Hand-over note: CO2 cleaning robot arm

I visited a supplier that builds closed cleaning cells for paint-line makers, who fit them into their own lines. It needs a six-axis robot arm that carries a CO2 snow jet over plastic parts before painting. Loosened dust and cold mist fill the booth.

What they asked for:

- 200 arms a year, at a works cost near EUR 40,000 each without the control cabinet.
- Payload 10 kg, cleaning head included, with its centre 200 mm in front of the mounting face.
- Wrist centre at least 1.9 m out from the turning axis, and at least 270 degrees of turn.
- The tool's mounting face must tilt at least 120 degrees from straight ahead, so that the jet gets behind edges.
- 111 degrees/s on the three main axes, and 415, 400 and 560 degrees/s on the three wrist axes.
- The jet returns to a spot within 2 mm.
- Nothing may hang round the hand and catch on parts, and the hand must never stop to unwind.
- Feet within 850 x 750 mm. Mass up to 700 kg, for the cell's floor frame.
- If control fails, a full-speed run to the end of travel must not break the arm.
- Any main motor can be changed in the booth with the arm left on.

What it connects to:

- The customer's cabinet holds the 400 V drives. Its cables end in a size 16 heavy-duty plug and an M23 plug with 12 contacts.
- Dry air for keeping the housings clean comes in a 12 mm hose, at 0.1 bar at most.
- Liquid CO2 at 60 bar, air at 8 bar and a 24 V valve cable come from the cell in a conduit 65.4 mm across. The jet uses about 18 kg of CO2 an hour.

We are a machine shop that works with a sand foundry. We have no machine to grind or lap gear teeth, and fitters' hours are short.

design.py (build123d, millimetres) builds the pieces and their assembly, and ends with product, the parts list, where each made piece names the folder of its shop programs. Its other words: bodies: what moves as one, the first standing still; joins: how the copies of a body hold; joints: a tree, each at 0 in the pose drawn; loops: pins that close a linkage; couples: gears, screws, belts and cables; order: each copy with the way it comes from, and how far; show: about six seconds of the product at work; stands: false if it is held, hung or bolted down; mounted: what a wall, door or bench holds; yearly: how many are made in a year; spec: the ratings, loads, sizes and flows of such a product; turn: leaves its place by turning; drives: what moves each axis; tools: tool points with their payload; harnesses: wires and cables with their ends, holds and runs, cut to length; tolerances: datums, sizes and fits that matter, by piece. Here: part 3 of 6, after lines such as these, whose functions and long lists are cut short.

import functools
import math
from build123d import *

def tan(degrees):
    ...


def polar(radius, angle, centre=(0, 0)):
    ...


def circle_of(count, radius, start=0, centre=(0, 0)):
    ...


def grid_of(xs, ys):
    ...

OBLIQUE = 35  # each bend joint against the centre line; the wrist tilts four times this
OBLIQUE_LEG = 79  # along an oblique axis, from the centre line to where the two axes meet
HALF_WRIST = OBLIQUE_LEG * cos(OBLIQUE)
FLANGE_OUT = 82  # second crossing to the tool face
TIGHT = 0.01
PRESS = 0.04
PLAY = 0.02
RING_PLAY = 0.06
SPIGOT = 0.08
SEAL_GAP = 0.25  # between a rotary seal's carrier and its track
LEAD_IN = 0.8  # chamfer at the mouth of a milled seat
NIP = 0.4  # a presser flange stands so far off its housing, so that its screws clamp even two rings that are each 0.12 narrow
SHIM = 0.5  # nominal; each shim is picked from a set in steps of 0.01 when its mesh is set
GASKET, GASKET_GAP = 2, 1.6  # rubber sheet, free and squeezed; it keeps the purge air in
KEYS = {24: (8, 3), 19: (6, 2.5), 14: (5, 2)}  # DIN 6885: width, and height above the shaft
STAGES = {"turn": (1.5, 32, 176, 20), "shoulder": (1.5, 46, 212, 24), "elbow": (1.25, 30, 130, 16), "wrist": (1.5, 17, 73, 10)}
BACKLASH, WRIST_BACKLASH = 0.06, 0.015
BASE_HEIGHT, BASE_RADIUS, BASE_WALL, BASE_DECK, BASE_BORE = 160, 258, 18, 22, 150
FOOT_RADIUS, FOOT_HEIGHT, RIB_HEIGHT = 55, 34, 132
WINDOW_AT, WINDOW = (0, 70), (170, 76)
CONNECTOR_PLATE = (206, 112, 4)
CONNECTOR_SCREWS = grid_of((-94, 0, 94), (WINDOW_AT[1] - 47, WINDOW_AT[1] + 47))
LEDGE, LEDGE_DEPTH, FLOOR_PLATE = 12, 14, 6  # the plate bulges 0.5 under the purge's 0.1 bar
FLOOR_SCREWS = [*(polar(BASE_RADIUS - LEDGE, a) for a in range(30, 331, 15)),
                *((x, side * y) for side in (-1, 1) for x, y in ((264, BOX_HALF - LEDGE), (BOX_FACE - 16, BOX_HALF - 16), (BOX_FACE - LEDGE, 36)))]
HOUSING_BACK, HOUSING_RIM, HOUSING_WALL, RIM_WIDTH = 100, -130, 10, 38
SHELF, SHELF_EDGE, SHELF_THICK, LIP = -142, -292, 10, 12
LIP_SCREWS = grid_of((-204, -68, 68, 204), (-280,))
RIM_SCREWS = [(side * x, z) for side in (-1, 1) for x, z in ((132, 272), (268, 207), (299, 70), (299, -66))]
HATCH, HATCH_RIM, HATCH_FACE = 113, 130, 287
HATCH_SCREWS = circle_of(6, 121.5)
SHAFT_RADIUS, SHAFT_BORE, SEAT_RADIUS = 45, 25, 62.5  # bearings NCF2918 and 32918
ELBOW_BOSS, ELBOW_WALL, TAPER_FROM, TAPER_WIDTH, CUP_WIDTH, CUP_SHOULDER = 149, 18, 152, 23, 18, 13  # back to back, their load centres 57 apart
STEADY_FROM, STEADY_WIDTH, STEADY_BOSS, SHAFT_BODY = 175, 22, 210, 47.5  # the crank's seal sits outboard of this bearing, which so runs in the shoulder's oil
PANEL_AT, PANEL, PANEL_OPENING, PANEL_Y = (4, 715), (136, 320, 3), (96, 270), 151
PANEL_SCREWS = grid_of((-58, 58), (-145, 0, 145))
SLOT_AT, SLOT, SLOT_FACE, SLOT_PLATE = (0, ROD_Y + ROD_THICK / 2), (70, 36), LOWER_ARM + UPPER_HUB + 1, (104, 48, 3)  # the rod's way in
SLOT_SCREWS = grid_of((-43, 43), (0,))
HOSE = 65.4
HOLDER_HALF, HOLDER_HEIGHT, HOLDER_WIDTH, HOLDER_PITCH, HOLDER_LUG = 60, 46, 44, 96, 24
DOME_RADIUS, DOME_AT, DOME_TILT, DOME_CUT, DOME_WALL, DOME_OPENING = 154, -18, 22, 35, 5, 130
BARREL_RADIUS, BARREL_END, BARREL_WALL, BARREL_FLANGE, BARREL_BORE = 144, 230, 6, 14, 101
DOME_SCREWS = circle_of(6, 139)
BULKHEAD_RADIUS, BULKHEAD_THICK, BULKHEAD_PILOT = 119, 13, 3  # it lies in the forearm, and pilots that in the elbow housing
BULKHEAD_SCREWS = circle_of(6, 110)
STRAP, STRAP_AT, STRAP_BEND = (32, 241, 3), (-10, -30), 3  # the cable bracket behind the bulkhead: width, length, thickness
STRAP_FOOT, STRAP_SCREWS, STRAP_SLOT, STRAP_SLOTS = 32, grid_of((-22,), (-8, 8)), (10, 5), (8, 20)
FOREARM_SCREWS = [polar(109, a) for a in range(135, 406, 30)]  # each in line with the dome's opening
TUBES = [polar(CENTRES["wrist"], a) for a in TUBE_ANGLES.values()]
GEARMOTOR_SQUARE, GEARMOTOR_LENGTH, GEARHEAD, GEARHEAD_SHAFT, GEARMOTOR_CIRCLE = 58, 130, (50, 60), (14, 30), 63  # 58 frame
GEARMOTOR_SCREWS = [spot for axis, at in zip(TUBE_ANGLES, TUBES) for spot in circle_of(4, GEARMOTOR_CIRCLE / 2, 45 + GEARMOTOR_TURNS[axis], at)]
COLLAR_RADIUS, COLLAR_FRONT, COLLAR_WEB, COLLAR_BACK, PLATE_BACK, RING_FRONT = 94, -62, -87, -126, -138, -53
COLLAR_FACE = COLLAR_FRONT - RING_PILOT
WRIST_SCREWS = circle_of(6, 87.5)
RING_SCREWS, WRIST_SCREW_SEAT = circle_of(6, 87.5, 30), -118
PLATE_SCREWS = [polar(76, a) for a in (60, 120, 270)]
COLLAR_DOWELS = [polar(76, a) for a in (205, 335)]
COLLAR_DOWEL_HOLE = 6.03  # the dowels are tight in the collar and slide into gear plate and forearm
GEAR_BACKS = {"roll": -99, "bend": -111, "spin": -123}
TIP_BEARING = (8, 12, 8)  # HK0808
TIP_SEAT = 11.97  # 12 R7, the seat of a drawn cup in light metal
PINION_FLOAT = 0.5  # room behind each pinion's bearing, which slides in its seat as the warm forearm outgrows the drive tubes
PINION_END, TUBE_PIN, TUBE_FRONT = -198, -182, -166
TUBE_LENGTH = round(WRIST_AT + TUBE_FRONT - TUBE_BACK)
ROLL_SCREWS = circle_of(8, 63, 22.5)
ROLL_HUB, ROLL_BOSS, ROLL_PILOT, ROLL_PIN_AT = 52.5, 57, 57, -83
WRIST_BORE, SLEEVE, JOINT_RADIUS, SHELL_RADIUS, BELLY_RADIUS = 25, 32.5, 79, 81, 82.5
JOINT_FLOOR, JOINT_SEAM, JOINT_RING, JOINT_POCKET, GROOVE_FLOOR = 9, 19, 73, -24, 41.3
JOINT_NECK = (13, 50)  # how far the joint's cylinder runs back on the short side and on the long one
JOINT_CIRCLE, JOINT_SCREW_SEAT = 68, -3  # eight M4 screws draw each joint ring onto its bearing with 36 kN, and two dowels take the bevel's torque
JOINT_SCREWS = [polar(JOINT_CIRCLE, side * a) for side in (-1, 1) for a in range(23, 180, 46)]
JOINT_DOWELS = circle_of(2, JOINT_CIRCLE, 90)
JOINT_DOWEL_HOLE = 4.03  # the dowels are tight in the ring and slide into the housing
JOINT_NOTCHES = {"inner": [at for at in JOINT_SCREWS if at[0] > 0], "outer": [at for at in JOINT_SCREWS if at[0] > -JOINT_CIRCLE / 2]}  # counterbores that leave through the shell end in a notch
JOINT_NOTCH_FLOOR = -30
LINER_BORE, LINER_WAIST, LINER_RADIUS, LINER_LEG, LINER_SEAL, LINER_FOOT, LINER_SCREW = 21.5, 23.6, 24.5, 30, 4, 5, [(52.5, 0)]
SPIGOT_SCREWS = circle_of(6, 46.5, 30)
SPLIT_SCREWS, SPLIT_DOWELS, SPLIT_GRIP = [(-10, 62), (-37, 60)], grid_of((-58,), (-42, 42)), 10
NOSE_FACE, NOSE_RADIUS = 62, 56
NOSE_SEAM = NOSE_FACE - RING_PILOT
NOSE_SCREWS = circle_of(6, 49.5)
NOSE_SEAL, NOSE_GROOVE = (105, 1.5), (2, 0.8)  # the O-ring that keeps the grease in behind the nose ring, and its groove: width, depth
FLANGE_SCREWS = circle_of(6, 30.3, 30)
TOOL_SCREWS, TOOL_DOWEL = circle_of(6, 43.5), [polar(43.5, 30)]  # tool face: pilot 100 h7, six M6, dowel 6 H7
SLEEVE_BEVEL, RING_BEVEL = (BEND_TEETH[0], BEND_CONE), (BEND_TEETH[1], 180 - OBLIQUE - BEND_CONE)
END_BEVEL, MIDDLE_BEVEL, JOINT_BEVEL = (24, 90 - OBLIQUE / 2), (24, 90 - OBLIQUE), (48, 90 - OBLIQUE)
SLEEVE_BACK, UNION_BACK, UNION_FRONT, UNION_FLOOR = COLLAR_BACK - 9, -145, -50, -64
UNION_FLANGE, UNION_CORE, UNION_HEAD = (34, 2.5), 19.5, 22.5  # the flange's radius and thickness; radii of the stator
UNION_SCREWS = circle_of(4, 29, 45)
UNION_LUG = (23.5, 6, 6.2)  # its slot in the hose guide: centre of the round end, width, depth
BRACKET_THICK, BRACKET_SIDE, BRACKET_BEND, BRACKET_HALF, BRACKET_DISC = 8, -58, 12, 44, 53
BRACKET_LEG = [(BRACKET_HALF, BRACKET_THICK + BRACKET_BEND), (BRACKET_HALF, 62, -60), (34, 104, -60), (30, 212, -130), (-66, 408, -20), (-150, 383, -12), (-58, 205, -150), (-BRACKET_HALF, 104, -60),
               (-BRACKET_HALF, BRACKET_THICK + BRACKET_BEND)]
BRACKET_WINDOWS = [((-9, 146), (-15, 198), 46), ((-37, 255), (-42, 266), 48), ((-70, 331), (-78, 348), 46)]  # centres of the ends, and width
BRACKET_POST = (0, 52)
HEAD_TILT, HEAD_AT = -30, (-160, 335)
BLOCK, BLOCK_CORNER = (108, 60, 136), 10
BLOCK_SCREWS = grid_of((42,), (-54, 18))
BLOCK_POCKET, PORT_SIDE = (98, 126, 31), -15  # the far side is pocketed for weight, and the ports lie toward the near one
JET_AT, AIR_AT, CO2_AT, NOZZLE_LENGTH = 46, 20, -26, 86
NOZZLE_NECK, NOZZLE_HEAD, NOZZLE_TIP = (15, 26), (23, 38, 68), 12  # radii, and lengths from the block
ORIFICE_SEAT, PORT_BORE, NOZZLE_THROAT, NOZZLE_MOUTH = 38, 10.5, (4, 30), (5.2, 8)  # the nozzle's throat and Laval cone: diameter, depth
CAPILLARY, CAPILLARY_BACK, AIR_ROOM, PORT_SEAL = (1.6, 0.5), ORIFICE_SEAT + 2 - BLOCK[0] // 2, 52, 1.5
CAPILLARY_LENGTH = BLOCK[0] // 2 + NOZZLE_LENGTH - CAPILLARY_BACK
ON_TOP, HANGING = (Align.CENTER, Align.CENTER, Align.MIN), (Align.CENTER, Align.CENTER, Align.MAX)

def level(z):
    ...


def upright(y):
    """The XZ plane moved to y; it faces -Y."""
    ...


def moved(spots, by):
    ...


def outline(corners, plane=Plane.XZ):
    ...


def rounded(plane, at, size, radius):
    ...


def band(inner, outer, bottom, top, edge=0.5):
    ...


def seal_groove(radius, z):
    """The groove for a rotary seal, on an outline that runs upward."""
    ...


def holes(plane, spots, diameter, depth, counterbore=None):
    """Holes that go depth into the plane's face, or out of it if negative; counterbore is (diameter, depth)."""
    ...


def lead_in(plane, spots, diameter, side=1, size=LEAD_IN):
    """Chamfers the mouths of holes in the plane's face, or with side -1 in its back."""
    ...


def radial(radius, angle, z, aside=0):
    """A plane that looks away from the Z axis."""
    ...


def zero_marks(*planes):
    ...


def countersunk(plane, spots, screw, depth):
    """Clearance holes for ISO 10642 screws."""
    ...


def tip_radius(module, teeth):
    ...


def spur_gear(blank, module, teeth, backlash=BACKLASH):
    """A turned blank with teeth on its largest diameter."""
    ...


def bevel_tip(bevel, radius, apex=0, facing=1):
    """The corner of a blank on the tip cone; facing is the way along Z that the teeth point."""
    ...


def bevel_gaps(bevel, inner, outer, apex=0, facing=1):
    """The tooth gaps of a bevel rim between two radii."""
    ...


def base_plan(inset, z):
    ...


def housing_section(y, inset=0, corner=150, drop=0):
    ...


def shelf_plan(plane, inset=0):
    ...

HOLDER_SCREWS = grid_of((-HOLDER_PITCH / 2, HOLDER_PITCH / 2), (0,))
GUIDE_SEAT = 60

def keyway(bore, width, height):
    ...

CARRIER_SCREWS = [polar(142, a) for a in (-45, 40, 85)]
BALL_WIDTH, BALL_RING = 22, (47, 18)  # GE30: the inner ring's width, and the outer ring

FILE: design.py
def make_service_panel():
    with BuildPart() as panel:
        extrude(rounded(Plane.XY, (0, 0), PANEL, 12), PANEL[2])
        countersunk(level(PANEL[2]), PANEL_SCREWS, 4, PANEL[2])
    return panel.part


def make_slot_plate():
    with BuildPart() as plate:
        extrude(rounded(Plane.XY, (0, 0), SLOT_PLATE, 6), SLOT_PLATE[2])
        holes(level(SLOT_PLATE[2]), SLOT_SCREWS, 5.5, SLOT_PLATE[2])
    return plate.part


# ---- Gaskets under the covers

def gasket(outer, opening, screws, hole):
    with BuildPart() as sheet:
        extrude(outer, GASKET, dir=(0, 0, 1))
        extrude(opening, GASKET, dir=(0, 0, 1), mode=Mode.SUBTRACT)
        holes(level(GASKET), screws, hole, GASKET)
    return sheet.part


def round_gasket(inner, outer, screws):
    with BuildPart() as sheet:
        Cylinder(outer, GASKET, align=ON_TOP)
        holes(level(GASKET), [(0, 0)], 2 * inner, GASKET)
        holes(level(GASKET), screws, 5.5, GASKET)
    return sheet.part


def make_floor_gasket():
    return gasket(base_plan(BASE_WALL - LEDGE + 0.5, 0), base_plan(BASE_WALL + 1, 0), FLOOR_SCREWS, 5.5)


def make_connector_gasket():
    return gasket(rounded(Plane.XY, WINDOW_AT, CONNECTOR_PLATE, 6), rounded(Plane.XY, WINDOW_AT, WINDOW, 12), CONNECTOR_SCREWS, 6.6)


def make_rim_gasket():
    with BuildPart() as sheet:
        add(gasket(*(Rot(-90, 0, 0) * housing_section(0, inset) for inset in (5, RIM_WIDTH)), RIM_SCREWS, 6.6))
        split(bisect_by=upright(SHELF), keep=Keep.BOTTOM)
    return sheet.part


def make_lip_gasket():
    with BuildPart() as sheet:
        add(gasket(shelf_plan(Plane.XY), shelf_plan(Plane.XY, 24), LIP_SCREWS, 6.6))
        split(bisect_by=upright(HOUSING_RIM - GASKET))
    return sheet.part


def make_hub_gasket():
    return round_gasket(HATCH, HATCH_RIM, HATCH_SCREWS)


def make_panel_gasket():
    return gasket(rounded(Plane.XY, (0, 0), PANEL, 12), rounded(Plane.XY, (0, 0), PANEL_OPENING, 20), PANEL_SCREWS, 4.5)


def make_slot_gasket():
    return gasket(rounded(Plane.XY, (0, 0), SLOT_PLATE, 6), rounded(Plane.XY, (0, 0), SLOT, 6.5), SLOT_SCREWS, 5.5)


def make_elbow_gasket():
    return round_gasket(DOME_OPENING, round(math.sqrt(DOME_RADIUS ** 2 - DOME_CUT ** 2)), DOME_SCREWS)


# ---- Measuring board and its carrier, on the shoulder gear case
BOARD, BOARD_AT, CARRIER_THICK, STANDOFF = (190, 90, 1.6), (95, 195), 3, 9
BOARD_HOLES = grid_of((-90, 0, 90), (-40, 40))
BATTERY, BATTERY_AT = (76, 40, 36), (212, 122)
BATTERY_SCREWS = grid_of((-45, 45), (0,))
CARRIER_POSTS = [(188, -105), (238, -40), (240, 30)]
CARRIER = [(-8, 130, -6), (98, 130, -10), (98, 84, -6), (135, 32, -20), (135, -40, -20), (92, -92, -6), (92, -116, -6), (230, -116, -30), (272, 0, -30), (272, 165, -20), (200, 248, -10), (-8, 248, -10)]


def make_board_carrier():
    top = level(CARRIER_THICK)
    with BuildPart() as carrier:
        extrude(outline(CARRIER, Plane.XY), CARRIER_THICK)
        holes(top, CARRIER_SCREWS + CARRIER_POSTS, 6.6, CARRIER_THICK)
        holes(top, moved(BOARD_HOLES, BOARD_AT), 4.2, CARRIER_THICK)
        holes(top, moved(BATTERY_SCREWS, BATTERY_AT), 3, CARRIER_THICK)
    return carrier.part


def make_measuring_board():
    with BuildPart() as board:
        Box(*BOARD, align=ON_TOP)
        holes(level(BOARD[2]), BOARD_HOLES, 3.2, BOARD[2])
    return board.part


# ================ Wrist drives and collar

BULKHEAD = [(0, 0), (BARREL_BORE - SPIGOT, 0, 1), (BARREL_BORE - SPIGOT, BULKHEAD_PILOT), (BULKHEAD_RADIUS - SPIGOT, BULKHEAD_PILOT, 0.5), (BULKHEAD_RADIUS - SPIGOT, BULKHEAD_THICK, 1), (0, BULKHEAD_THICK)]
BULKHEAD_VENTS = [polar(78, a) for a in (205, 270, 335)]

def make_bulkhead():
    top = level(BULKHEAD_THICK)
    with BuildPart() as bulkhead:
        revolve(outline(BULKHEAD))
        holes(top, TUBES, GEARHEAD[0], BULKHEAD_THICK)
        holes(top, BULKHEAD_VENTS, 44, BULKHEAD_THICK)
        holes(top, GEARMOTOR_SCREWS, 4, BULKHEAD_THICK)
        holes(top, FOREARM_SCREWS, 9, BULKHEAD_THICK)
        holes(level(BULKHEAD_PILOT), BULKHEAD_SCREWS, 6.6, -BULKHEAD_THICK, (11, 6.5))
        lead_in(Plane.XY, TUBES, GEARHEAD[0], -1)
        holes(top, moved(STRAP_SCREWS, STRAP_AT), 5, BULKHEAD_THICK)
    return bulkhead.part


def make_cable_bracket():
    width, length, thick = STRAP
    with BuildPart() as bracket:
        extrude(outline([(-STRAP_FOOT, 0), (0, 0, -STRAP_BEND - thick), (0, -length), (-thick, -length), (-thick, -thick, -STRAP_BEND), (-STRAP_FOOT, -thick)]), width / 2, both=True)
        holes(Plane.XY, STRAP_SCREWS, 5.5, thick)
        for back in STRAP_SLOTS:
            extrude(rounded(Plane.YZ, (0, back - length), STRAP_SLOT, 1), -thick, mode=Mode.SUBTRACT)
    return bracket.part


TUBE_RADIUS, TUBE_WALL, TUBE_SOCKET, TUBE_SLOT, TUBE_FUNNEL, SLOT_FLARE = 10, 3.5, 36, 27, 1.5, (2.5, 5)
TUBE_PIN_AT = TUBE_LENGTH + TUBE_PIN - TUBE_FRONT


def make_drive_tube():
    with BuildPart() as tube:
        Cylinder(TUBE_RADIUS, TUBE_LENGTH, align=ON_TOP)
        holes(level(TUBE_LENGTH), [(0, 0)], 2 * (TUBE_RADIUS - TUBE_WALL), TUBE_LENGTH, (GEARHEAD_SHAFT[0], TUBE_SOCKET))
        holes(Plane.XY, [(0, 0)], GEARHEAD_SHAFT[0], -TUBE_SOCKET)
        for z, side in ((0, -1), (TUBE_LENGTH, 1)):
            lead_in(level(z), [(0, 0)], GEARHEAD_SHAFT[0], side, TUBE_FUNNEL)
        holes(Plane.YZ.offset(TUBE_RADIUS), [(0, TUBE_PIN_AT)], 5, 2 * TUBE_RADIUS)
        with BuildSketch(Plane.YZ):
            SlotOverall(2 * TUBE_SLOT, KEYS[14][0], rotation=90)
            for side in (-1, 1):
                SlotCenterPoint((side * SLOT_FLARE[0] / 2, 0), (0, SLOT_FLARE[1]), KEYS[14][0])
        extrude(amount=TUBE_RADIUS, mode=Mode.SUBTRACT)
    return tube.part


def wrist_pinion_blank(axis):
    module, teeth, _, width = STAGES["wrist"]
    back, tip, shank, journal = GEAR_BACKS[axis], tip_radius(module, teeth), GEARHEAD_SHAFT[0] / 2 - PLAY, TIP_BEARING[0] / 2 - TIGHT
    return [(0, PINION_END), (shank, PINION_END, 1), (shank, TUBE_FRONT), (7.5 + TIGHT / 2, TUBE_FRONT), (7.5 + TIGHT / 2, COLLAR_BACK), (9, COLLAR_BACK), (9, back), (tip, back), (tip, back + width),
            (5.5, back + width), (5.5, COLLAR_WEB - 0.2), (journal, COLLAR_WEB - 0.2), (journal, COLLAR_WEB + TIP_BEARING[2], 0.5), (0, COLLAR_WEB + TIP_BEARING[2])]


def wrist_pinion(axis):
    module, teeth = STAGES["wrist"][:2]
    with BuildPart() as pinion:
        spur_gear(wrist_pinion_blank(axis), module, teeth, WRIST_BACKLASH)
        holes(Plane.YZ.offset(TUBE_RADIUS), [(0, TUBE_PIN)], 5, 2 * TUBE_RADIUS)
    return pinion.part


def make_roll_pinion():
    return wrist_pinion("roll")


def make_bend_pinion():
    return wrist_pinion("bend")


def make_spin_pinion():
    return wrist_pinion("spin")


THIN = 8  # width and section of the thin bearings
ROLL_SEAT, ROLL_LAND = 70, 72.5  # for the crossed-roller bearing 140 x 156 x 8, and for the seal
GEAR_PLATE = [(37, PLATE_BACK, 1), (COLLAR_RADIUS, PLATE_BACK, 0.3), (COLLAR_RADIUS, COLLAR_BACK, 0.3), (40, COLLAR_BACK, 0.5), (40, COLLAR_BACK - 7), (37, COLLAR_BACK - 7)]
COLLAR = [(58, COLLAR_BACK, 0.5), (COLLAR_RADIUS, COLLAR_BACK, 0.3), (COLLAR_RADIUS, COLLAR_FACE, 0.3), (ROLL_SEAT + THIN + PLAY, COLLAR_FACE, 0.5), (ROLL_SEAT + THIN + PLAY, COLLAR_FRONT - THIN),
          (75, COLLAR_FRONT - THIN), (75, -79), (58, -79)]
COLLAR_RING = [(75, COLLAR_FRONT), (ROLL_SEAT + THIN + PLAY, COLLAR_FRONT), (ROLL_SEAT + THIN + PLAY, COLLAR_FACE + NIP, 0.3), (COLLAR_RADIUS, COLLAR_FACE + NIP, 0.3), (COLLAR_RADIUS, RING_FRONT, 1),
               (ROLL_LAND + SEAL_GAP, RING_FRONT, 0.8), (ROLL_LAND + SEAL_GAP, COLLAR_FRONT + 1), (75, COLLAR_FRONT + 1)]
COLLAR_MARK = radial(COLLAR_RADIUS, 75, RING_FRONT - 5)


def make_gear_plate():
    front, thick = level(COLLAR_BACK), COLLAR_BACK - PLATE_BACK
    with BuildPart() as plate:
        revolve(outline(GEAR_PLATE))
        holes(front, TUBES, 24, thick, (28, 7 + PINION_FLOAT))
        lead_in(front, TUBES, 28, size=LEAD_IN / 2)
        holes(front, WRIST_SCREWS, 5.5, thick)
        holes(front, COLLAR_DOWELS, COLLAR_DOWEL_HOLE, thick)
        holes(level(PLATE_BACK), PLATE_SCREWS, 5.5, -thick, (10, 6))
    return plate.part


def make_collar():
    back = level(COLLAR_BACK)
    with BuildPart() as collar:
        revolve(outline(COLLAR))
        holes(back, TUBES, TIP_SEAT, COLLAR_BACK - COLLAR_WEB - TIP_BEARING[2], (31, COLLAR_WEB - COLLAR_BACK))
        holes(level(COLLAR_FRONT), WRIST_SCREWS, 5.5, COLLAR_FRONT - COLLAR_BACK, (9, COLLAR_FRONT - WRIST_SCREW_SEAT))
        holes(back, COLLAR_DOWELS, 6, -10)
        holes(back, PLATE_SCREWS, 5, -14)
        holes(level(COLLAR_FACE), RING_SCREWS, 5, 14)
    return collar.part


def make_collar_ring():
    with BuildPart() as ring:
        revolve(outline(COLLAR_RING))
        holes(level(RING_FRONT), RING_SCREWS, 5.5, RING_FRONT - COLLAR_FACE, (9, 5))
        holes(level(RING_FRONT), WRIST_SCREWS, 9, RING_FRONT - COLLAR_FACE)
        zero_marks(COLLAR_MARK)
    return ring.part


GUIDE_BORE = 23.7
HOSE_GUIDE = [(GUIDE_BORE, 0, -2), (GUIDE_SEAT / 2 + 3.9, 0, 0.3), (GUIDE_SEAT / 2 + 3.9, -4), (GUIDE_SEAT / 2 + PRESS, -4), (GUIDE_SEAT / 2 + PRESS, -18, 1), (GUIDE_BORE, -18, -2.5)][::-1]


def lug_plan(plane, width):
    with BuildSketch(plane) as lug:
        SlotCenterPoint((UNION_LUG[0] - 1, 0), (UNION_LUG[0], 0), width)
    return lug.sketch


def make_hose_guide():
    """It grips the conduit's end, and its slot takes the lug of the union's stator."""
    with BuildPart() as guide:
        revolve(outline(HOSE_GUIDE))
        extrude(lug_plan(Plane.XY, UNION_LUG[1]), -UNION_LUG[2], mode=Mode.SUBTRACT)
    return guide.part


# ---- The three ring gears and two sleeves that nest in the collar
RING_TIP = tip_radius(*STAGES["wrist"][::2])
BEND_SEAT, SLEEVE_BEARINGS, SPIN_BEARING = 45, -56, -50
ROLL_FACE, SLEEVE_FACE = COLLAR_FRONT - THIN, SLEEVE_BEARINGS - 2 * THIN
SLEEVE_KEY = (5, 5, 10)  # width, height, length; half of it lies in the sleeve


def toothed(axis):
    back = GEAR_BACKS[axis]
    return [(RING_TIP, back), (RING_TIP, back + STAGES["wrist"][3])]


RING_SEATS = {"bend": BEND_SEAT, "spin": SLEEVE}
RING_BORES = {axis: seat + TIGHT - PRESS for axis, seat in RING_SEATS.items()}  # the gears share their seats with bearings, so the press comes off their bores
RING_GEARS = {"roll": [(48.5, -99, 0.5), *toothed("roll"), (ROLL_HUB + PRESS, -89), (ROLL_HUB + PRESS, -75, 0.8), (48.5, -75, 0.5)],
              **{axis: [(bore, toothed(axis)[0][1], 0.5), *toothed(axis), (bore, toothed(axis)[1][1], 0.5)] for axis, bore in RING_BORES.items()}}
ROLL_FLANGE = [(ROLL_HUB, -88, 0.5), (ROLL_BOSS, -88, 0.5), (ROLL_BOSS, -78), (73, -78, 0.5), (73, ROLL_FACE, 0.3), (ROLL_PILOT, ROLL_FACE, 0.3), (ROLL_PILOT, SLEEVE_FACE - SHIM), (50, SLEEVE_FACE - SHIM), (50, -75), (ROLL_HUB, -75)]
ROLL_PINS = [radial(ROLL_BOSS, angle, ROLL_PIN_AT) for angle in (22.5, 202.5)]
SPACERS = {"bend": band(BEND_SEAT + 0.1, 48, toothed("bend")[1][1], SLEEVE_FACE, 0.3), "spin": band(SLEEVE + 0.1, 35.5, COLLAR_BACK, GEAR_BACKS["spin"], 0.3)}
BEND_SLEEVE = [(40, -112, 0.5), (BEND_SEAT + TIGHT, -112, 0.5), (BEND_SEAT + TIGHT, SLEEVE_BEARINGS + SHIM), (47.5, SLEEVE_BEARINGS + SHIM), (47.5, -51.5), (43, -49), bevel_tip(SLEEVE_BEVEL, 43), bevel_tip(SLEEVE_BEVEL, 37.5),
               (33.5, bevel_tip(SLEEVE_BEVEL, 37.5)[1] - 4), (33.5, SPIN_BEARING + 1), (37.5, SPIN_BEARING + 1), (37.5, SPIN_BEARING), (40, SPIN_BEARING)]
UNION_SEAT = Plane((0, 0, SLEEVE_BACK - UNION_FLANGE[1]), x_dir=(1, 0, 0), z_dir=(0, 0, -1))
SPIN_SLEEVE = [(WRIST_BORE, SLEEVE_BACK, 0.5), (SLEEVE + TIGHT, SLEEVE_BACK, 0.5), (SLEEVE + TIGHT, -113), (34.5, -113), (34.5, SPIN_BEARING - 7 - SHIM), (SLEEVE + TIGHT, SPIN_BEARING - 7 - SHIM),
               bevel_tip(END_BEVEL, SLEEVE + TIGHT), bevel_tip(END_BEVEL, WRIST_BORE)]


def ring_keyway(axis):
    return keyway(RING_SEATS[axis], SLEEVE_KEY[0], SLEEVE_KEY[1] / 2 - 0.2)


def ring_gear(axis):
    module, teeth = STAGES["wrist"][::2]
    with BuildPart() as gear:
        spur_gear(RING_GEARS[axis], module, teeth, WRIST_BACKLASH)
        if axis == "roll":
            for plane in ROLL_PINS:
                holes(plane, [(0, 0)], 4, 10)
        else:
            extrude(ring_keyway(axis), -140, mode=Mode.SUBTRACT)
    return gear.part


def make_roll_gear():
    return ring_gear("roll")


def make_roll_flange():
    """Carries the roll gear, pressed in and pinned; it is centred on the inner housing's spigot."""
    with BuildPart() as flange:
        revolve(outline(ROLL_FLANGE))
        holes(level(-78), ROLL_SCREWS, 4.5, -8, (8, 4))
        for plane in ROLL_PINS:
            holes(plane, [(0, 0)], 4, 10)
    return flange.part


def make_bend_spacer():
    return turned(SPACERS["bend"])


def make_spin_spacer():
    return turned(SPACERS["spin"])


def make_bend_gear():
    return ring_gear("bend")


def make_spin_gear():
    return ring_gear("spin")


def key_seat(axis):
    """The floor of the key's seat in a sleeve."""
    return Plane((RING_SEATS[axis] - SLEEVE_KEY[1] / 2, 0, GEAR_BACKS[axis] + (5 if axis == "bend" else 5.5)), x_dir=(0, 0, 1), z_dir=(1, 0, 0))


def geared_sleeve(axis, blank, bevel, inner, outer):
    with BuildPart() as sleeve:
        revolve(outline(blank))
        with BuildSketch(key_seat(axis)):
            SlotOverall(SLEEVE_KEY[2], SLEEVE_KEY[0])
        extrude(amount=SLEEVE_KEY[1], mode=Mode.SUBTRACT)
        add(bevel_gaps(bevel, inner, outer), mode=Mode.SUBTRACT)
    return sleeve.part


SLEEVE_RIM, RING_RIM, JOINT_RIM, TUBE_RIM = (35, 43), (51, 59.5), (59.5, 66.5), (WRIST_BORE, SLEEVE)  # the radii between which each bevel rim has teeth


def make_bend_sleeve():
    return geared_sleeve("bend", BEND_SLEEVE, SLEEVE_BEVEL, *SLEEVE_RIM)


def make_spin_sleeve():
    with BuildPart() as sleeve:
        add(geared_sleeve("spin", SPIN_SLEEVE, END_BEVEL, *TUBE_RIM))
        holes(level(SLEEVE_BACK), UNION_SCREWS, 3, -8)
    return sleeve.part


# ================ Hollow wrist

SLANT = Rot(0, -OBLIQUE, 0)  # from the centre line to an oblique axis
JOINT_SEAT = 55  # crossed-roller bearing 110 x 126 x 8
JOINT_TOP = JOINT_FLOOR + THIN
ROLL_SEAL, JOINT_SEAL = -57.5, 23.2
IDLER_BEARINGS = (15, 37)
FLANGE_SEAT = 35  # crossed-roller bearing 70 x 86 x 8
INNER_HOUSING = [(BEND_SEAT + THIN, SLEEVE_FACE + NIP, 0.5), (ROLL_PILOT - TIGHT, SLEEVE_FACE + NIP, 0.3), (ROLL_PILOT - TIGHT, ROLL_FACE + NIP), (ROLL_SEAT + TIGHT, ROLL_FACE + NIP, 0.5),
                 (ROLL_SEAT + TIGHT, COLLAR_FRONT), (ROLL_LAND, COLLAR_FRONT), *seal_groove(ROLL_LAND, ROLL_SEAL), (ROLL_LAND, RING_FRONT + 1), (77, RING_FRONT + 1, 1),
                 (SHELL_RADIUS, -15, -100), (SHELL_RADIUS, 63), (40, 63), (40, 20), (49.5, 20), (49.5, SLEEVE_BEARINGS), (BEND_SEAT + THIN, SLEEVE_BEARINGS)]
OUTER_HOUSING = [(FLANGE_SEAT + THIN, -NOSE_SEAM, 0.5), (NOSE_RADIUS, -NOSE_SEAM), (SHELL_RADIUS, -25, -30), (SHELL_RADIUS, 63), (40, 63), (40, THIN - NOSE_FACE), (FLANGE_SEAT + THIN, THIN - NOSE_FACE)]
GREASE_PORT = radial(SHELL_RADIUS, 0, -8)  # grease goes in at one end housing and out at the other
INNER_MARKS = [radial(78, 0, RING_FRONT + 9), Plane(SLANT * radial(JOINT_RADIUS, 180, JOINT_SEAM - 5.5).location)]
MIDDLE_MARK = radial(JOINT_RADIUS, 180, JOINT_SEAM + 6)


def joint_relief():
    with BuildSketch() as relief:
        SlotArc(Edge.make_circle(JOINT_RADIUS + 20, start_angle=-90, end_angle=90), 40)
    return relief.sketch


def end_housing(blank, face, screws, notched, marks=()):
    """A turned shell with an oblique joint milled on its end."""
    slanted = lambda z: Plane(SLANT * Pos(0, 0, z))
    with BuildPart() as housing:
        revolve(outline(blank))
        with Locations(slanted(JOINT_SEAM)):
            Cylinder(JOINT_RADIUS + 60, 120, align=ON_TOP, mode=Mode.SUBTRACT)
        with BuildSketch(slanted(JOINT_SEAM)):
            Circle(JOINT_RADIUS + 40)
            Circle(JOINT_RADIUS, mode=Mode.SUBTRACT)
        extrude(amount=-JOINT_NECK[0], mode=Mode.SUBTRACT)
        extrude(slanted(JOINT_SEAM) * joint_relief(), -JOINT_NECK[1], mode=Mode.SUBTRACT)
        holes(slanted(JOINT_SEAM), [(0, 0)], 121, JOINT_SEAM - JOINT_POCKET, (2 * JOINT_RING, JOINT_SEAM - JOINT_FLOOR))
        lead_in(slanted(JOINT_SEAM), [(0, 0)], 2 * JOINT_RING, size=LEAD_IN / 2)
        holes(slanted(JOINT_POCKET), LINER_SCREW, 4, 10)
        holes(GREASE_PORT, [(0, 0)], 5, 43, (6, 10))
        zero_marks(*marks)
        holes(level(face), screws, 4, -13)
        holes(slanted(JOINT_FLOOR), JOINT_SCREWS, 4.5, JOINT_FLOOR - JOINT_SCREW_SEAT)
        holes(slanted(JOINT_SCREW_SEAT), JOINT_SCREWS, 8, JOINT_RADIUS)
        with BuildSketch(slanted(JOINT_NOTCH_FLOOR)):
            for x, y in notched:
                SlotCenterPoint((1.1 * x, 1.1 * y), (x, y), 8)
        extrude(amount=-JOINT_RADIUS, mode=Mode.SUBTRACT)
        holes(slanted(JOINT_FLOOR), JOINT_DOWELS, JOINT_DOWEL_HOLE, 7)
    return housing.part


def make_inner_housing():
    return end_housing(INNER_HOUSING, ROLL_FACE + NIP, ROLL_SCREWS, JOINT_NOTCHES["inner"], INNER_MARKS)


def make_outer_housing():
    with BuildPart() as housing:
        add(end_housing(OUTER_HOUSING, -NOSE_SEAM, NOSE_SCREWS, JOINT_NOTCHES["outer"]))
        with BuildSketch(level(-NOSE_SEAM)):
            Circle(NOSE_SEAL[0] / 2 + NOSE_GROOVE[0])
            Circle(NOSE_SEAL[0] / 2, mode=Mode.SUBTRACT)
        extrude(amount=NOSE_GROOVE[1], mode=Mode.SUBTRACT)
    return housing.part


SPLIT_PLANE = Plane(SLANT.inverse() * Pos(0, 0, HALF_WRIST))
JOINT_TRACK, MIDDLE_MOUTH, TRACK_LEAD = JOINT_RING - PLAY + SEAL_GAP, JOINT_SEAM + 0.6, (2, 20)  # the seal's lips are led into their track over so long a cone, at that angle
MIDDLE_GROOVE = [(57, 67.5, GROOVE_FLOOR), (57, JOINT_TRACK, 27.5)]  # inner radius, outer radius, floor
TRACK_MOUTH = JOINT_TRACK + TRACK_LEAD[0] * tan(TRACK_LEAD[1])
LINER_SEAT = (WRIST_BORE + 1, 64)
MIDDLE_HALF = [(40, JOINT_FLOOR + NIP, 0.5), (JOINT_SEAT + TIGHT, JOINT_FLOOR + NIP, 0.5), (JOINT_SEAT + TIGHT, JOINT_TOP), (57, JOINT_TOP), (57, MIDDLE_MOUTH), (JOINT_RADIUS, MIDDLE_MOUTH, 0.5), (JOINT_RADIUS, 102),
               (LINER_SEAT[0], 102), LINER_SEAT, (37, LINER_SEAT[1]), (37, IDLER_BEARINGS[1] + 7), (40, IDLER_BEARINGS[1] + 7)]


def make_middle_half():
    """One half of the middle housing; the other is the same piece, turned over."""
    with BuildPart() as half:
        revolve(outline(MIDDLE_HALF))
        for inner, outer, floor in MIDDLE_GROOVE:
            revolve(outline([(inner, JOINT_SEAM), (outer, JOINT_SEAM), (outer, floor), (inner, floor)]), mode=Mode.SUBTRACT)
        revolve(outline([(JOINT_TRACK, MIDDLE_MOUTH), (TRACK_MOUTH, MIDDLE_MOUTH), (JOINT_TRACK, MIDDLE_MOUTH + TRACK_LEAD[0])]), mode=Mode.SUBTRACT)
        with Locations(SPLIT_PLANE):
            Cylinder(BELLY_RADIUS, 150, align=HANGING, mode=Mode.INTERSECT)
        holes(level(JOINT_FLOOR), SPIGOT_SCREWS, 4, -13)
        holes(SPLIT_PLANE, SPLIT_SCREWS, 5.5, SPLIT_GRIP)
        holes(SPLIT_PLANE.offset(-SPLIT_GRIP), SPLIT_SCREWS, 9, 60)
        holes(SPLIT_PLANE, [(x, -y) for x, y in SPLIT_SCREWS], 5, 14)
        holes(SPLIT_PLANE, SPLIT_DOWELS, 6, 9)
        zero_marks(MIDDLE_MARK)
    return half.part


JOINT_BEVEL_RING = [(JOINT_SEAT + THIN, JOINT_FLOOR + NIP, 0.5), (JOINT_RING - PLAY, JOINT_FLOOR + NIP, 0.5), *seal_groove(JOINT_RING - PLAY, JOINT_SEAL), (JOINT_RING - PLAY, 26, 0.5), (JOINT_RIM[1], 26),
                    bevel_tip(JOINT_BEVEL, JOINT_RIM[1], OBLIQUE_LEG), bevel_tip(JOINT_BEVEL, JOINT_RIM[0], OBLIQUE_LEG), (JOINT_RIM[0], JOINT_TOP + 1), (60.5, JOINT_TOP + 1), (60.5, JOINT_TOP + SHIM),
                    (JOINT_SEAT + THIN, JOINT_TOP + SHIM)]
CLAMP_FACE = [(57.5, JOINT_FLOOR), (40 - RING_PLAY, JOINT_FLOOR), (40 - RING_PLAY, IDLER_BEARINGS[0], 0.3), (37.5, IDLER_BEARINGS[0])]
BEND_RING = [bevel_tip(RING_BEVEL, RING_RIM[0], 0, -1), bevel_tip(RING_BEVEL, RING_RIM[1], 0, -1), (RING_RIM[1], JOINT_FLOOR - 1), (57.5, JOINT_FLOOR - 1), *CLAMP_FACE, (37.5, 7), (42, 1), (RING_RIM[0], 1)]
CLAMP_RING = [(42, 1), (57.5, 1, 0.5), *CLAMP_FACE, (37.5, 7)]
IDLER_SHIMS = (IDLER_BEARINGS[0] + 7, IDLER_BEARINGS[1] - SHIM)
IDLER = [bevel_tip(END_BEVEL, WRIST_BORE, 0, -1), bevel_tip(END_BEVEL, SLEEVE + TIGHT, 0, -1), (SLEEVE + TIGHT, IDLER_SHIMS[0] + SHIM), (34.5, IDLER_SHIMS[0] + SHIM), (34.5, IDLER_SHIMS[1]), (SLEEVE + TIGHT, IDLER_SHIMS[1]),
         bevel_tip(MIDDLE_BEVEL, SLEEVE + TIGHT, OBLIQUE_LEG), bevel_tip(MIDDLE_BEVEL, WRIST_BORE, OBLIQUE_LEG)]


def make_joint_ring():
    """Holds an oblique joint's bearing in its end housing; the two rings mesh, so the joints turn against each other."""
    with BuildPart() as ring:
        revolve(outline(JOINT_BEVEL_RING))
        holes(level(JOINT_FLOOR), JOINT_SCREWS, 4, -11)
        holes(level(JOINT_FLOOR), JOINT_DOWELS, 4, -7)
        add(bevel_gaps(JOINT_BEVEL, *JOINT_RIM, OBLIQUE_LEG), rotation=(0, 0, 90 / JOINT_BEVEL[0]), mode=Mode.SUBTRACT)
    return ring.part


def make_bend_ring():
    with BuildPart() as ring:
        revolve(outline(BEND_RING))
        holes(level(1), SPIGOT_SCREWS, 4.5, -8, (7.5, 4))
        add(bevel_gaps(RING_BEVEL, *RING_RIM, 0, -1), mode=Mode.SUBTRACT)
    return ring.part


def make_clamp_ring():
    with BuildPart() as ring:
        revolve(outline(CLAMP_RING))
        holes(level(1), SPIGOT_SCREWS, 4.5, -8, (7.5, 4))
    return ring.part


def make_idler():
    with BuildPart() as idler:
        revolve(outline(IDLER))
        add(bevel_gaps(END_BEVEL, *TUBE_RIM, 0, -1) + bevel_gaps(MIDDLE_BEVEL, *TUBE_RIM, OBLIQUE_LEG), mode=Mode.SUBTRACT)
    return idler.part


SHIMS = {"tube": (SLEEVE + 0.1, 35), "sleeve": (BEND_SEAT + 0.1, 47.5), "joint": (60.5, JOINT_SEAT + THIN - 0.1), "flange": (FLANGE_SEAT + 0.1, 37.5),  # each moves a bevel rim along its axis
         "seat": (50.2, ROLL_PILOT - 0.1)}  # picked to the bearings' measured widths, so that the roll flange clamps the roll bearing and the sleeve bearings alike


def shim(place):
    with BuildPart() as ring:
        Cylinder(SHIMS[place][1], SHIM, align=ON_TOP)
        holes(level(SHIM), [(0, 0)], 2 * SHIMS[place][0], SHIM)
    return ring.part


def make_tube_shim():
    return shim("tube")


def make_sleeve_shim():
    return shim("sleeve")


def make_seat_shim():
    return shim("seat")


def make_joint_shim():
    return shim("joint")


def make_flange_shim():
    return shim("flange")


# ---- Liners: an elbow at each kink keeps the hoses off the teeth, and its seals, which run in the gears' bores, keep the grease in
LINER_ARM = [(23, -1), (29, -1), (44, JOINT_POCKET + LINER_FOOT), (59, JOINT_POCKET + LINER_FOOT), (59, JOINT_POCKET), (30, JOINT_POCKET), (19, -12)]
END_LINER_SEALS = [Pos(0, 0, LINER_SEAL - LINER_LEG), SLANT * Pos(0, 0, LINER_LEG - LINER_SEAL)]
MIDDLE_LINER_AT, MIDDLE_LINER_WAIST = LINER_LEG + 1, 22.8


def liner_mouth(z):
    return [(LINER_BORE, z, -1.2), (LINER_RADIUS, z, 0.8), *seal_groove(LINER_RADIUS, z + LINER_SEAL), (LINER_RADIUS, z + 10), (LINER_WAIST, z + 15)]


def make_end_liner():
    mitre = Plane(Rot(0, -OBLIQUE / 2, 0))
    with BuildPart() as way:
        Cylinder(LINER_BORE + 1, 2 * LINER_LEG)
        split(bisect_by=mitre, keep=Keep.BOTTOM)
        mirror(about=mitre)
    with BuildPart() as arm:
        extrude(SLANT * outline(LINER_ARM), 7, both=True)
        add(way.part, mode=Mode.SUBTRACT)
    with BuildPart() as liner:
        revolve(outline([*liner_mouth(-LINER_LEG), (LINER_WAIST, 12), (LINER_BORE, 12)]))
        split(bisect_by=mitre, keep=Keep.BOTTOM)
        mirror(about=mitre)
        add(arm.part)
        holes(Plane(SLANT).offset(JOINT_POCKET), LINER_SCREW, 4.5, -LINER_FOOT)
    return liner.part


def make_middle_liner():
    """Half of the middle elbow, bonded into its half of the housing."""
    seat, step = LINER_SEAT[0] - SPIGOT, LINER_SEAT[1] + 0.5
    with BuildPart() as liner:
        revolve(outline([*liner_mouth(MIDDLE_LINER_AT), (MIDDLE_LINER_WAIST, step - 8), (MIDDLE_LINER_WAIST, step), (seat, step), (seat, 102), (LINER_BORE, 102)]))
        split(bisect_by=SPLIT_PLANE, keep=Keep.BOTTOM)
        fillet(liner.faces().filter_by(SPLIT_PLANE)[0].inner_wires()[0].edges(), 0.8)
    return liner.part


FLANGE_JOINT, FLANGE_HUB, FLANGE_SEAL, NOSE_END = NOSE_FACE - 2, 38, NOSE_FACE + 4.5, NOSE_FACE + 9
FLANGE_GEAR = [bevel_tip(END_BEVEL, WRIST_BORE, 0, -1), bevel_tip(END_BEVEL, SLEEVE, 0, -1), (SLEEVE, 42), (37.5, 47), (37.5, NOSE_FACE - THIN - SHIM), (FLANGE_SEAT + TIGHT, NOSE_FACE - THIN - SHIM),
               (FLANGE_SEAT + TIGHT, FLANGE_JOINT - NIP, 0.5), (WRIST_BORE, FLANGE_JOINT - NIP, 0.3)]
NOSE_RING = [(40, NOSE_FACE), (FLANGE_SEAT + THIN + PLAY, NOSE_FACE), (FLANGE_SEAT + THIN + PLAY, NOSE_SEAM + NIP, 0.3), (NOSE_RADIUS, NOSE_SEAM + NIP, 0.3), (NOSE_RADIUS, NOSE_END, 1.5),
             (FLANGE_HUB + SEAL_GAP, NOSE_END, 0.8), (FLANGE_HUB + SEAL_GAP, NOSE_FACE + 1), (40, NOSE_FACE + 1)]
TOOL_FLANGE = [(WRIST_BORE, FLANGE_JOINT, 0.3), (FLANGE_SEAT - TIGHT, FLANGE_JOINT, 0.3), (FLANGE_SEAT - TIGHT, NOSE_FACE), (FLANGE_HUB, NOSE_FACE, 0.5), *seal_groove(FLANGE_HUB, FLANGE_SEAL), (FLANGE_HUB, NOSE_END + 1),
               (50, NOSE_END + 1, 0.5), (50, FLANGE_OUT, 0.5), (WRIST_BORE, FLANGE_OUT, 0.5)]
NOSE_MARK, FLANGE_MARK = radial(NOSE_RADIUS, 30, NOSE_END - 5), radial(50, 90, FLANGE_OUT - 5)


def make_flange_gear():
    with BuildPart() as gear:
        revolve(outline(FLANGE_GEAR))
        holes(level(FLANGE_JOINT), FLANGE_SCREWS, 4, 12)
        add(bevel_gaps(END_BEVEL, *TUBE_RIM, 0, -1), mode=Mode.SUBTRACT)
    return gear.part


def make_nose_ring():
    with BuildPart() as ring:
        revolve(outline(NOSE_RING))
        holes(level(NOSE_END), NOSE_SCREWS, 4.5, NOSE_END - NOSE_SEAM, (7.5, 5))
        zero_marks(NOSE_MARK)
    return ring.part


def make_tool_flange():
    face = level(FLANGE_OUT)
    with BuildPart() as flange:
        revolve(outline(TOOL_FLANGE))
        holes(face, FLANGE_SCREWS, 4.5, FLANGE_OUT - FLANGE_JOINT, (7.5, 5))
        holes(face, TOOL_SCREWS + TOOL_DOWEL, 6, 10)
        zero_marks(FLANGE_MARK)
    return flange.part


# ================ Hose holders and cleaning head

def holder_half(corners):
    """Half of a split clamp; the hose lies along Y on its face at height 0."""
    with BuildPart() as half:
        extrude(outline(corners), HOLDER_WIDTH / 2, both=True)
        holes(upright(-HOLDER_WIDTH / 2), [(0, 0)], HOSE, HOLDER_WIDTH)
        holes(level(HOLDER_HEIGHT), HOLDER_SCREWS, 9, 2 * HOLDER_HEIGHT)
    return half.part


def make_holder_saddle():
    return holder_half([(-HOLDER_HALF, 0), (-HOLDER_HALF, -HOLDER_LUG, -20), (4 - HOLDER_HALF, -HOLDER_HEIGHT), (HOLDER_HALF - 4, -HOLDER_HEIGHT), (HOLDER_HALF, -HOLDER_LUG, -20), (HOLDER_HALF, 0)])


def make_holder_cap():
    side = [(HOLDER_HALF, 0), (HOLDER_HALF, HOLDER_LUG - 8, -4), (36.5, HOLDER_LUG - 8, -4.5), (28, HOLDER_HEIGHT - 2, -24)]
    return holder_half([*side, *((-x, *rest) for x, *rest in side[::-1])])


BLOCK_PLACE = Pos(HEAD_AT[0], BRACKET_SIDE + BLOCK[1] / 2, HEAD_AT[1]) * Rot(0, HEAD_TILT, 0)
BRACKET_SCREWS = [((BLOCK_PLACE * Pos(x, 0, z)).position.X, (BLOCK_PLACE * Pos(x, 0, z)).position.Z) for x, z in BLOCK_SCREWS]
FOOT_SIDE = [(BRACKET_HALF, BRACKET_SIDE + BRACKET_BEND), (BRACKET_HALF, -36, -15), (BRACKET_DISC, -14, -50), (BRACKET_DISC, BRACKET_DISC, -50)]
BRACKET_FOOT = [*FOOT_SIDE, *((-x, *rest) for x, *rest in FOOT_SIDE[::-1])]


def bracket_leg(plane):
    with BuildSketch(plane) as leg:
        add(outline(BRACKET_LEG, Plane.XY))
        for start, end, width in BRACKET_WINDOWS:
            SlotCenterPoint(((start[0] + end[0]) / 2, (start[1] + end[1]) / 2), end, width, mode=Mode.SUBTRACT)
        with Locations(*BRACKET_SCREWS):
            Circle(3.3, mode=Mode.SUBTRACT)
    return leg.sketch


def bracket_foot():
    with BuildSketch() as foot:
        add(outline(BRACKET_FOOT, Plane.XY))
        Circle(WRIST_BORE, mode=Mode.SUBTRACT)
        with Locations(*TOOL_SCREWS):
            Circle(3.3, mode=Mode.SUBTRACT)
    return foot.sketch


def make_head_bracket():
    with BuildPart() as bracket:
        extrude(bracket_foot(), BRACKET_THICK)
        revolve(bracket.faces().sort_by(Axis.Y)[0], Axis((0, BRACKET_SIDE + BRACKET_BEND, BRACKET_THICK + BRACKET_BEND), (-1, 0, 0)), 90)
        extrude(bracket_leg(upright(BRACKET_SIDE)), BRACKET_THICK)
        holes(level(BRACKET_THICK), TOOL_DOWEL, 6, BRACKET_THICK)
        holes(upright(BRACKET_SIDE), [BRACKET_POST], 6, -BRACKET_THICK)
    return bracket.part


BLOCK_TOP = Plane((0, PORT_SIDE, -BLOCK[2] / 2))
BLOCK_FRONT, BLOCK_BACK = (Plane((side * BLOCK[0] / 2, PORT_SIDE, JET_AT), x_dir=(0, 1, 0), z_dir=(side, 0, 0)) for side in (1, -1))


def block_pocket():
    return rounded(upright(BLOCK[1] / 2 - BLOCK_POCKET[2]), (0, 0), BLOCK_POCKET, BLOCK_CORNER - 1)

def make_mixing_block():
    """The liquid CO2 passes from the rear port into the capillary, and the air from the front port along its outside."""
    drop = BLOCK[2] / 2 + JET_AT
    with BuildPart() as block:
        extrude(rounded(upright(0), (0, 0), BLOCK[::2], BLOCK_CORNER), BLOCK[1] / 2, both=True)
        extrude(block_pocket(), -BLOCK_POCKET[2], mode=Mode.SUBTRACT)
        holes(BLOCK_FRONT, [(0, 0)], 12.5, AIR_ROOM, (20, 20))  # M20 x 1.5
        holes(BLOCK_TOP, [(AIR_AT, 0), (CO2_AT, 0)], PORT_BORE, -drop, (16, 16))  # M16 x 1.5
        holes(BLOCK_BACK, [(0, 0)], 14.5, ORIFICE_SEAT, (16, 12))  # M16 x 1.5
        holes(BLOCK_BACK, [(0, 0)], 10, BLOCK[0] - AIR_ROOM)  # M10 x 1
        holes(upright(-BLOCK[1] / 2), BLOCK_SCREWS, 6, 17)
    return block.part


NOZZLE = [(6, -14), (10, -14, 1.2), (10, -3.15), (8.9, -3.15), (8.9, 0), (NOZZLE_NECK[0], 0, 1), (*NOZZLE_NECK, -4), (*NOZZLE_HEAD[:2], -6), (*NOZZLE_HEAD[::2], -10),
          (NOZZLE_TIP, NOZZLE_LENGTH, 1), (NOZZLE_MOUTH[0] / 2, NOZZLE_LENGTH), (NOZZLE_THROAT[0] / 2, NOZZLE_LENGTH - NOZZLE_MOUTH[1]), (NOZZLE_THROAT[0] / 2, NOZZLE_LENGTH - NOZZLE_THROAT[1]), (6, NOZZLE_LENGTH - NOZZLE_THROAT[1] - 2.4)]
SPANNER_HOLE = (Plane.YZ.offset(NOZZLE_HEAD[0]), [(0, NOZZLE_HEAD[1] + 10)], 5, 6)  # for a pin spanner
SPIDER, SPIDER_HOLES = (11.92, 4), circle_of(4, 3.7)


def make_capillary():
    """Meters about 18 kg of CO2 an hour. It ends in the nozzle's mouth, where the liquid expands to snow at the booth's pressure, inside the jacket of air."""
    with BuildPart() as tube:
        Cylinder(CAPILLARY[0] / 2, CAPILLARY_LENGTH, align=ON_TOP)
        holes(Plane.XY, [(0, 0)], CAPILLARY[1], -CAPILLARY_LENGTH)
    return tube.part


SPIDER_BLANK = [(0, 0), (SPIDER[0] / 2, 0, 0.3), (SPIDER[0] / 2, SPIDER[1], 0.3), (0, SPIDER[1])]


def make_capillary_guide():
    with BuildPart() as guide:
        revolve(outline(SPIDER_BLANK))
        holes(Plane.XY, SPIDER_HOLES, 3.2, -SPIDER[1])
        holes(Plane.XY, [(0, 0)], CAPILLARY[0] + 0.1, -SPIDER[1])
        Cone(1.6, 0, 1.6, align=ON_TOP, mode=Mode.SUBTRACT)
    return guide.part


def make_nozzle():
    with BuildPart() as nozzle:
        revolve(outline(NOZZLE))
        holes(*SPANNER_HOLE)
    return nozzle.part


# ================ Bought units and standard parts

def turned(corners):
    with BuildPart() as piece:
        revolve(outline(corners))
    return piece.part


HEADS = {3: (5.5, 2.5), 4: (7, 3), 5: (8.5, 4), 6: (10, 5), 8: (13, 6), 10: (16, 8), 12: (18, 10), 16: (24, 14)}  # ISO 4762: head, key
PITCH = {3: 0.5, 4: 0.7, 5: 0.8, 6: 1, 8: 1.25, 10: 1.5, 12: 1.75, 16: 2}
# Screws are of class 12.9. All threads are set with thread-locker, and the faces of gear cases, forearm and wrist with liquid sealant
CAP_SCREWS = {"Floor screw": (5, 16), "Earth screw": (6, 10), "Connector screw": (6, 16), "Socket screw": (4, 10), "Neck screw": (12, 35), "Stop screw": (16, 50), "Output screw": (12, 60), "Arm screw": (12, 45), "Case screw": (12, 50),
              "Wheel screw": (6, 14), "Motor screw": (8, 25), "Table screw": (10, 25), "Gear case screw": (8, 50), "Elbow case screw": (10, 80), "Crank shaft screw": (8, 20), "Carrier screw": (6, 12),
              "Board screw": (3, 6), "Battery screw": (3, 6), "Lip screw": (6, 20), "Crank screw": (8, 30), "Pin screw": (16, 65), "Seal cover screw": (6, 16), "Hub screw": (5, 20),
              "Slot screw": (5, 14), "Shaft screw": (10, 25), "Bulkhead screw": (6, 16), "Gearmotor screw": (4, 20), "Bracket screw": (5, 14), "Forearm screw": (8, 45), "Dome screw": (5, 20),
              "Wrist screw": (5, 30), "Ring screw": (5, 16), "Plate screw": (5, 16), "Roll screw": (4, 12), "Spigot screw": (4, 12), "Split screw": (5, 20), "Nose screw": (4, 16), "Liner screw": (4, 12), "Flange screw": (4, 25),
              "Clamp screw": (6, 16), "Tool screw": (6, 16), "Block screw": (6, 20), "Holder screw": (8, 75), "Buffer screw": (8, 45), "Arm earth screw": (6, 16), "Joint screw": (4, 20)}


def hexagon(plane, across):
    with BuildSketch(plane) as sketch:
        RegularPolygon(across / 2, 6, major_radius=False)
    return sketch.sketch


@functools.cache
def make_cap_screw(size, length):
    head, key = HEADS[size]
    with BuildPart() as screw:
        revolve(outline([(0, -length), (size / 2, -length, min(0.12 * size, 0.6)), (size / 2, 0), (head / 2, 0), (head / 2, size, 0.1 * size), (0, size)]))
        extrude(hexagon(level(size), key), -0.55 * size, mode=Mode.SUBTRACT)
    return screw.part


def make_countersunk_screw(size, length):
    """ISO 10642, M3 or M4."""
    with BuildPart() as screw:
        revolve(outline([(0, -length), (size / 2, -length, size / 10), (size / 2, -0.62 * size), (1.12 * size, 0), (0, 0)]))
        extrude(hexagon(Plane.XY, (size + 1) / 2), -0.44 * size, mode=Mode.SUBTRACT)
    return screw.part


def make_socket_plug(size, length, key):
    """A headless screw: a set screw, or a valve that screws in flush."""
    with BuildPart() as plug:
        revolve(outline([(0, -length), (size / 2, -length, 0.6), (size / 2, 0), (0, 0)]))
        extrude(hexagon(Plane.XY, key), -0.39 * length, mode=Mode.SUBTRACT)
    return plug.part


WASHERS = {8: (8.4, 16, 1.6), 10: (10.5, 20, 2), 20: (21, 37, 3)}  # ISO 7089


def make_washer(size):
    bore, outside, thick = WASHERS[size]
    return turned(band(bore / 2, outside / 2, 0, thick, 0.1))


def make_anchor_stud():
    """The part of a bonded anchor that stands out of the floor."""
    return turned([(0, 0), (10, 0), (10, FOOT_HEIGHT + 24, 1.5), (0, FOOT_HEIGHT + 24)])


def make_dowel(diameter, length):
    return turned([(0, 0), (diameter / 2, 0, diameter / 10), (diameter / 2, length, diameter / 10), (0, length)])


def make_spring_pin(diameter, length):
    with BuildPart() as pin:
        revolve(outline(band(0.3 * diameter, diameter / 2, 0, length, 0.3)), revolution_arc=350)
    return pin.part


def make_o_ring(bore, cord=2):
    with BuildPart() as ring:
        Torus((bore + cord) / 2, cord / 2)
    return ring.part


# name: (groove, track, material)
ROTARY_SEALS = {"Roll seal": (142, 145.5, "PTFE"), "Joint seal": (143, 146.5, "PTFE"), "Flange seal": (73, 76.5, "rubber FKM"), "Liner seal": (46, 50, "rubber FKM")}


def make_rotary_seal(name):
    """A ring of U section; the spring inside it spreads its lips."""
    inner, outer = (diameter / 2 for diameter in ROTARY_SEALS[name][:2])
    return turned([(inner, -1.2), (outer, -1.2), (outer, 1.2), (outer - 0.5, 1.2), (outer - 0.5, -0.4), (inner + 0.5, -0.4), (inner + 0.5, 1.2), (inner, 1.2)])


def make_grommet(hole):
    """A bundle takes the middle hole, and the purge air passes the others."""
    with BuildPart() as grommet:
        revolve(outline([(hole / 2, -4, 1), (27.5, -4, 1), (27.5, 0), (SHAFT_BORE + 0.2, 0), (SHAFT_BORE + 0.2, 14, 1), (hole / 2, 14, 1)]))
        holes(level(14), circle_of(3, 18.5), 7, 18)
    return grommet.part


def make_lip_seal(shaft, outside, width):
    inner, outer = shaft / 2, outside / 2
    return turned([(inner + 1.5, 0), (outer, 0, 0.5), (outer, width, 0.5), (outer - 2, width), (outer - 2, 2), (inner + 3, 2), (inner + 2.5, width - 1), (inner + 1, width - 1), (inner - 0.2, width - 2.5)])


# name: (type, bore, outside, width, grams)
BEARINGS = {"Steady bearing": ("cylindrical-roller bearing NCF2918", 90, 125, STEADY_WIDTH, 820), "Elbow bearing": ("taper-roller bearing 32918", 90, 125, TAPER_WIDTH, 800), "Rod bearing": ("maintenance-free spherical bearing GE30UK-2RS, PTFE fabric", 30, BALL_RING[0], BALL_WIDTH, 160),
            "Pinion bearing": ("ball bearing 61902-2RS", 15, 28, 7, 16), "Roll bearing": ("crossed-roller bearing RA14008", 140, 156, THIN, 190),
            "Joint bearing": ("crossed-roller bearing RA11008", 110, 126, THIN, 150), "Flange bearing": ("crossed-roller bearing RA7008", 70, 86, THIN, 100),
            "Sleeve bearing": ("thin-section bearing K09008", 90, 106, THIN, 100), "Thin bearing": ("ball bearing 6713-2RS", 65, 80, 7, 66)}
TAPER_CONE = [(SHAFT_RADIUS, 0, 0.5), (53.5, 0), (53.5, 3), (60.05, 6), (56.72, 21), (50, 21), (50, TAPER_WIDTH), (SHAFT_RADIUS, TAPER_WIDTH, 0.5)]
TAPER_CUP = [(60.3, TAPER_WIDTH - CUP_WIDTH), (SEAT_RADIUS, TAPER_WIDTH - CUP_WIDTH, 0.3), (SEAT_RADIUS, TAPER_WIDTH, 0.5), (56.3, TAPER_WIDTH)]


@functools.cache
def make_bearing_ring(name, outer):
    """One ring of a bearing; the inner one carries the rolling elements as a ridge."""
    _, bore, outside, width, _ = BEARINGS[name]
    if name == "Elbow bearing":
        return turned(TAPER_CUP if outer else TAPER_CONE)
    middle, half = (bore + outside) / 4, (outside - bore) / 16
    seat, land, race = (outside / 2, middle + half / 2, middle + 2 * half + 0.03) if outer else (bore / 2, middle - half / 2, middle + 2 * half)
    inset = 2 if outer and name == "Rod bearing" else 0
    return turned([(seat, inset, 0.3), (land, inset), (land, width / 2 - race + land), (race, width / 2), (land, width / 2 + race - land), (land, width - inset), (seat, width - inset, 0.3)])


def make_tip_bearing():
    bore, outside, width = TIP_BEARING
    return turned(band(bore / 2, outside / 2, 0, width, 0.3))
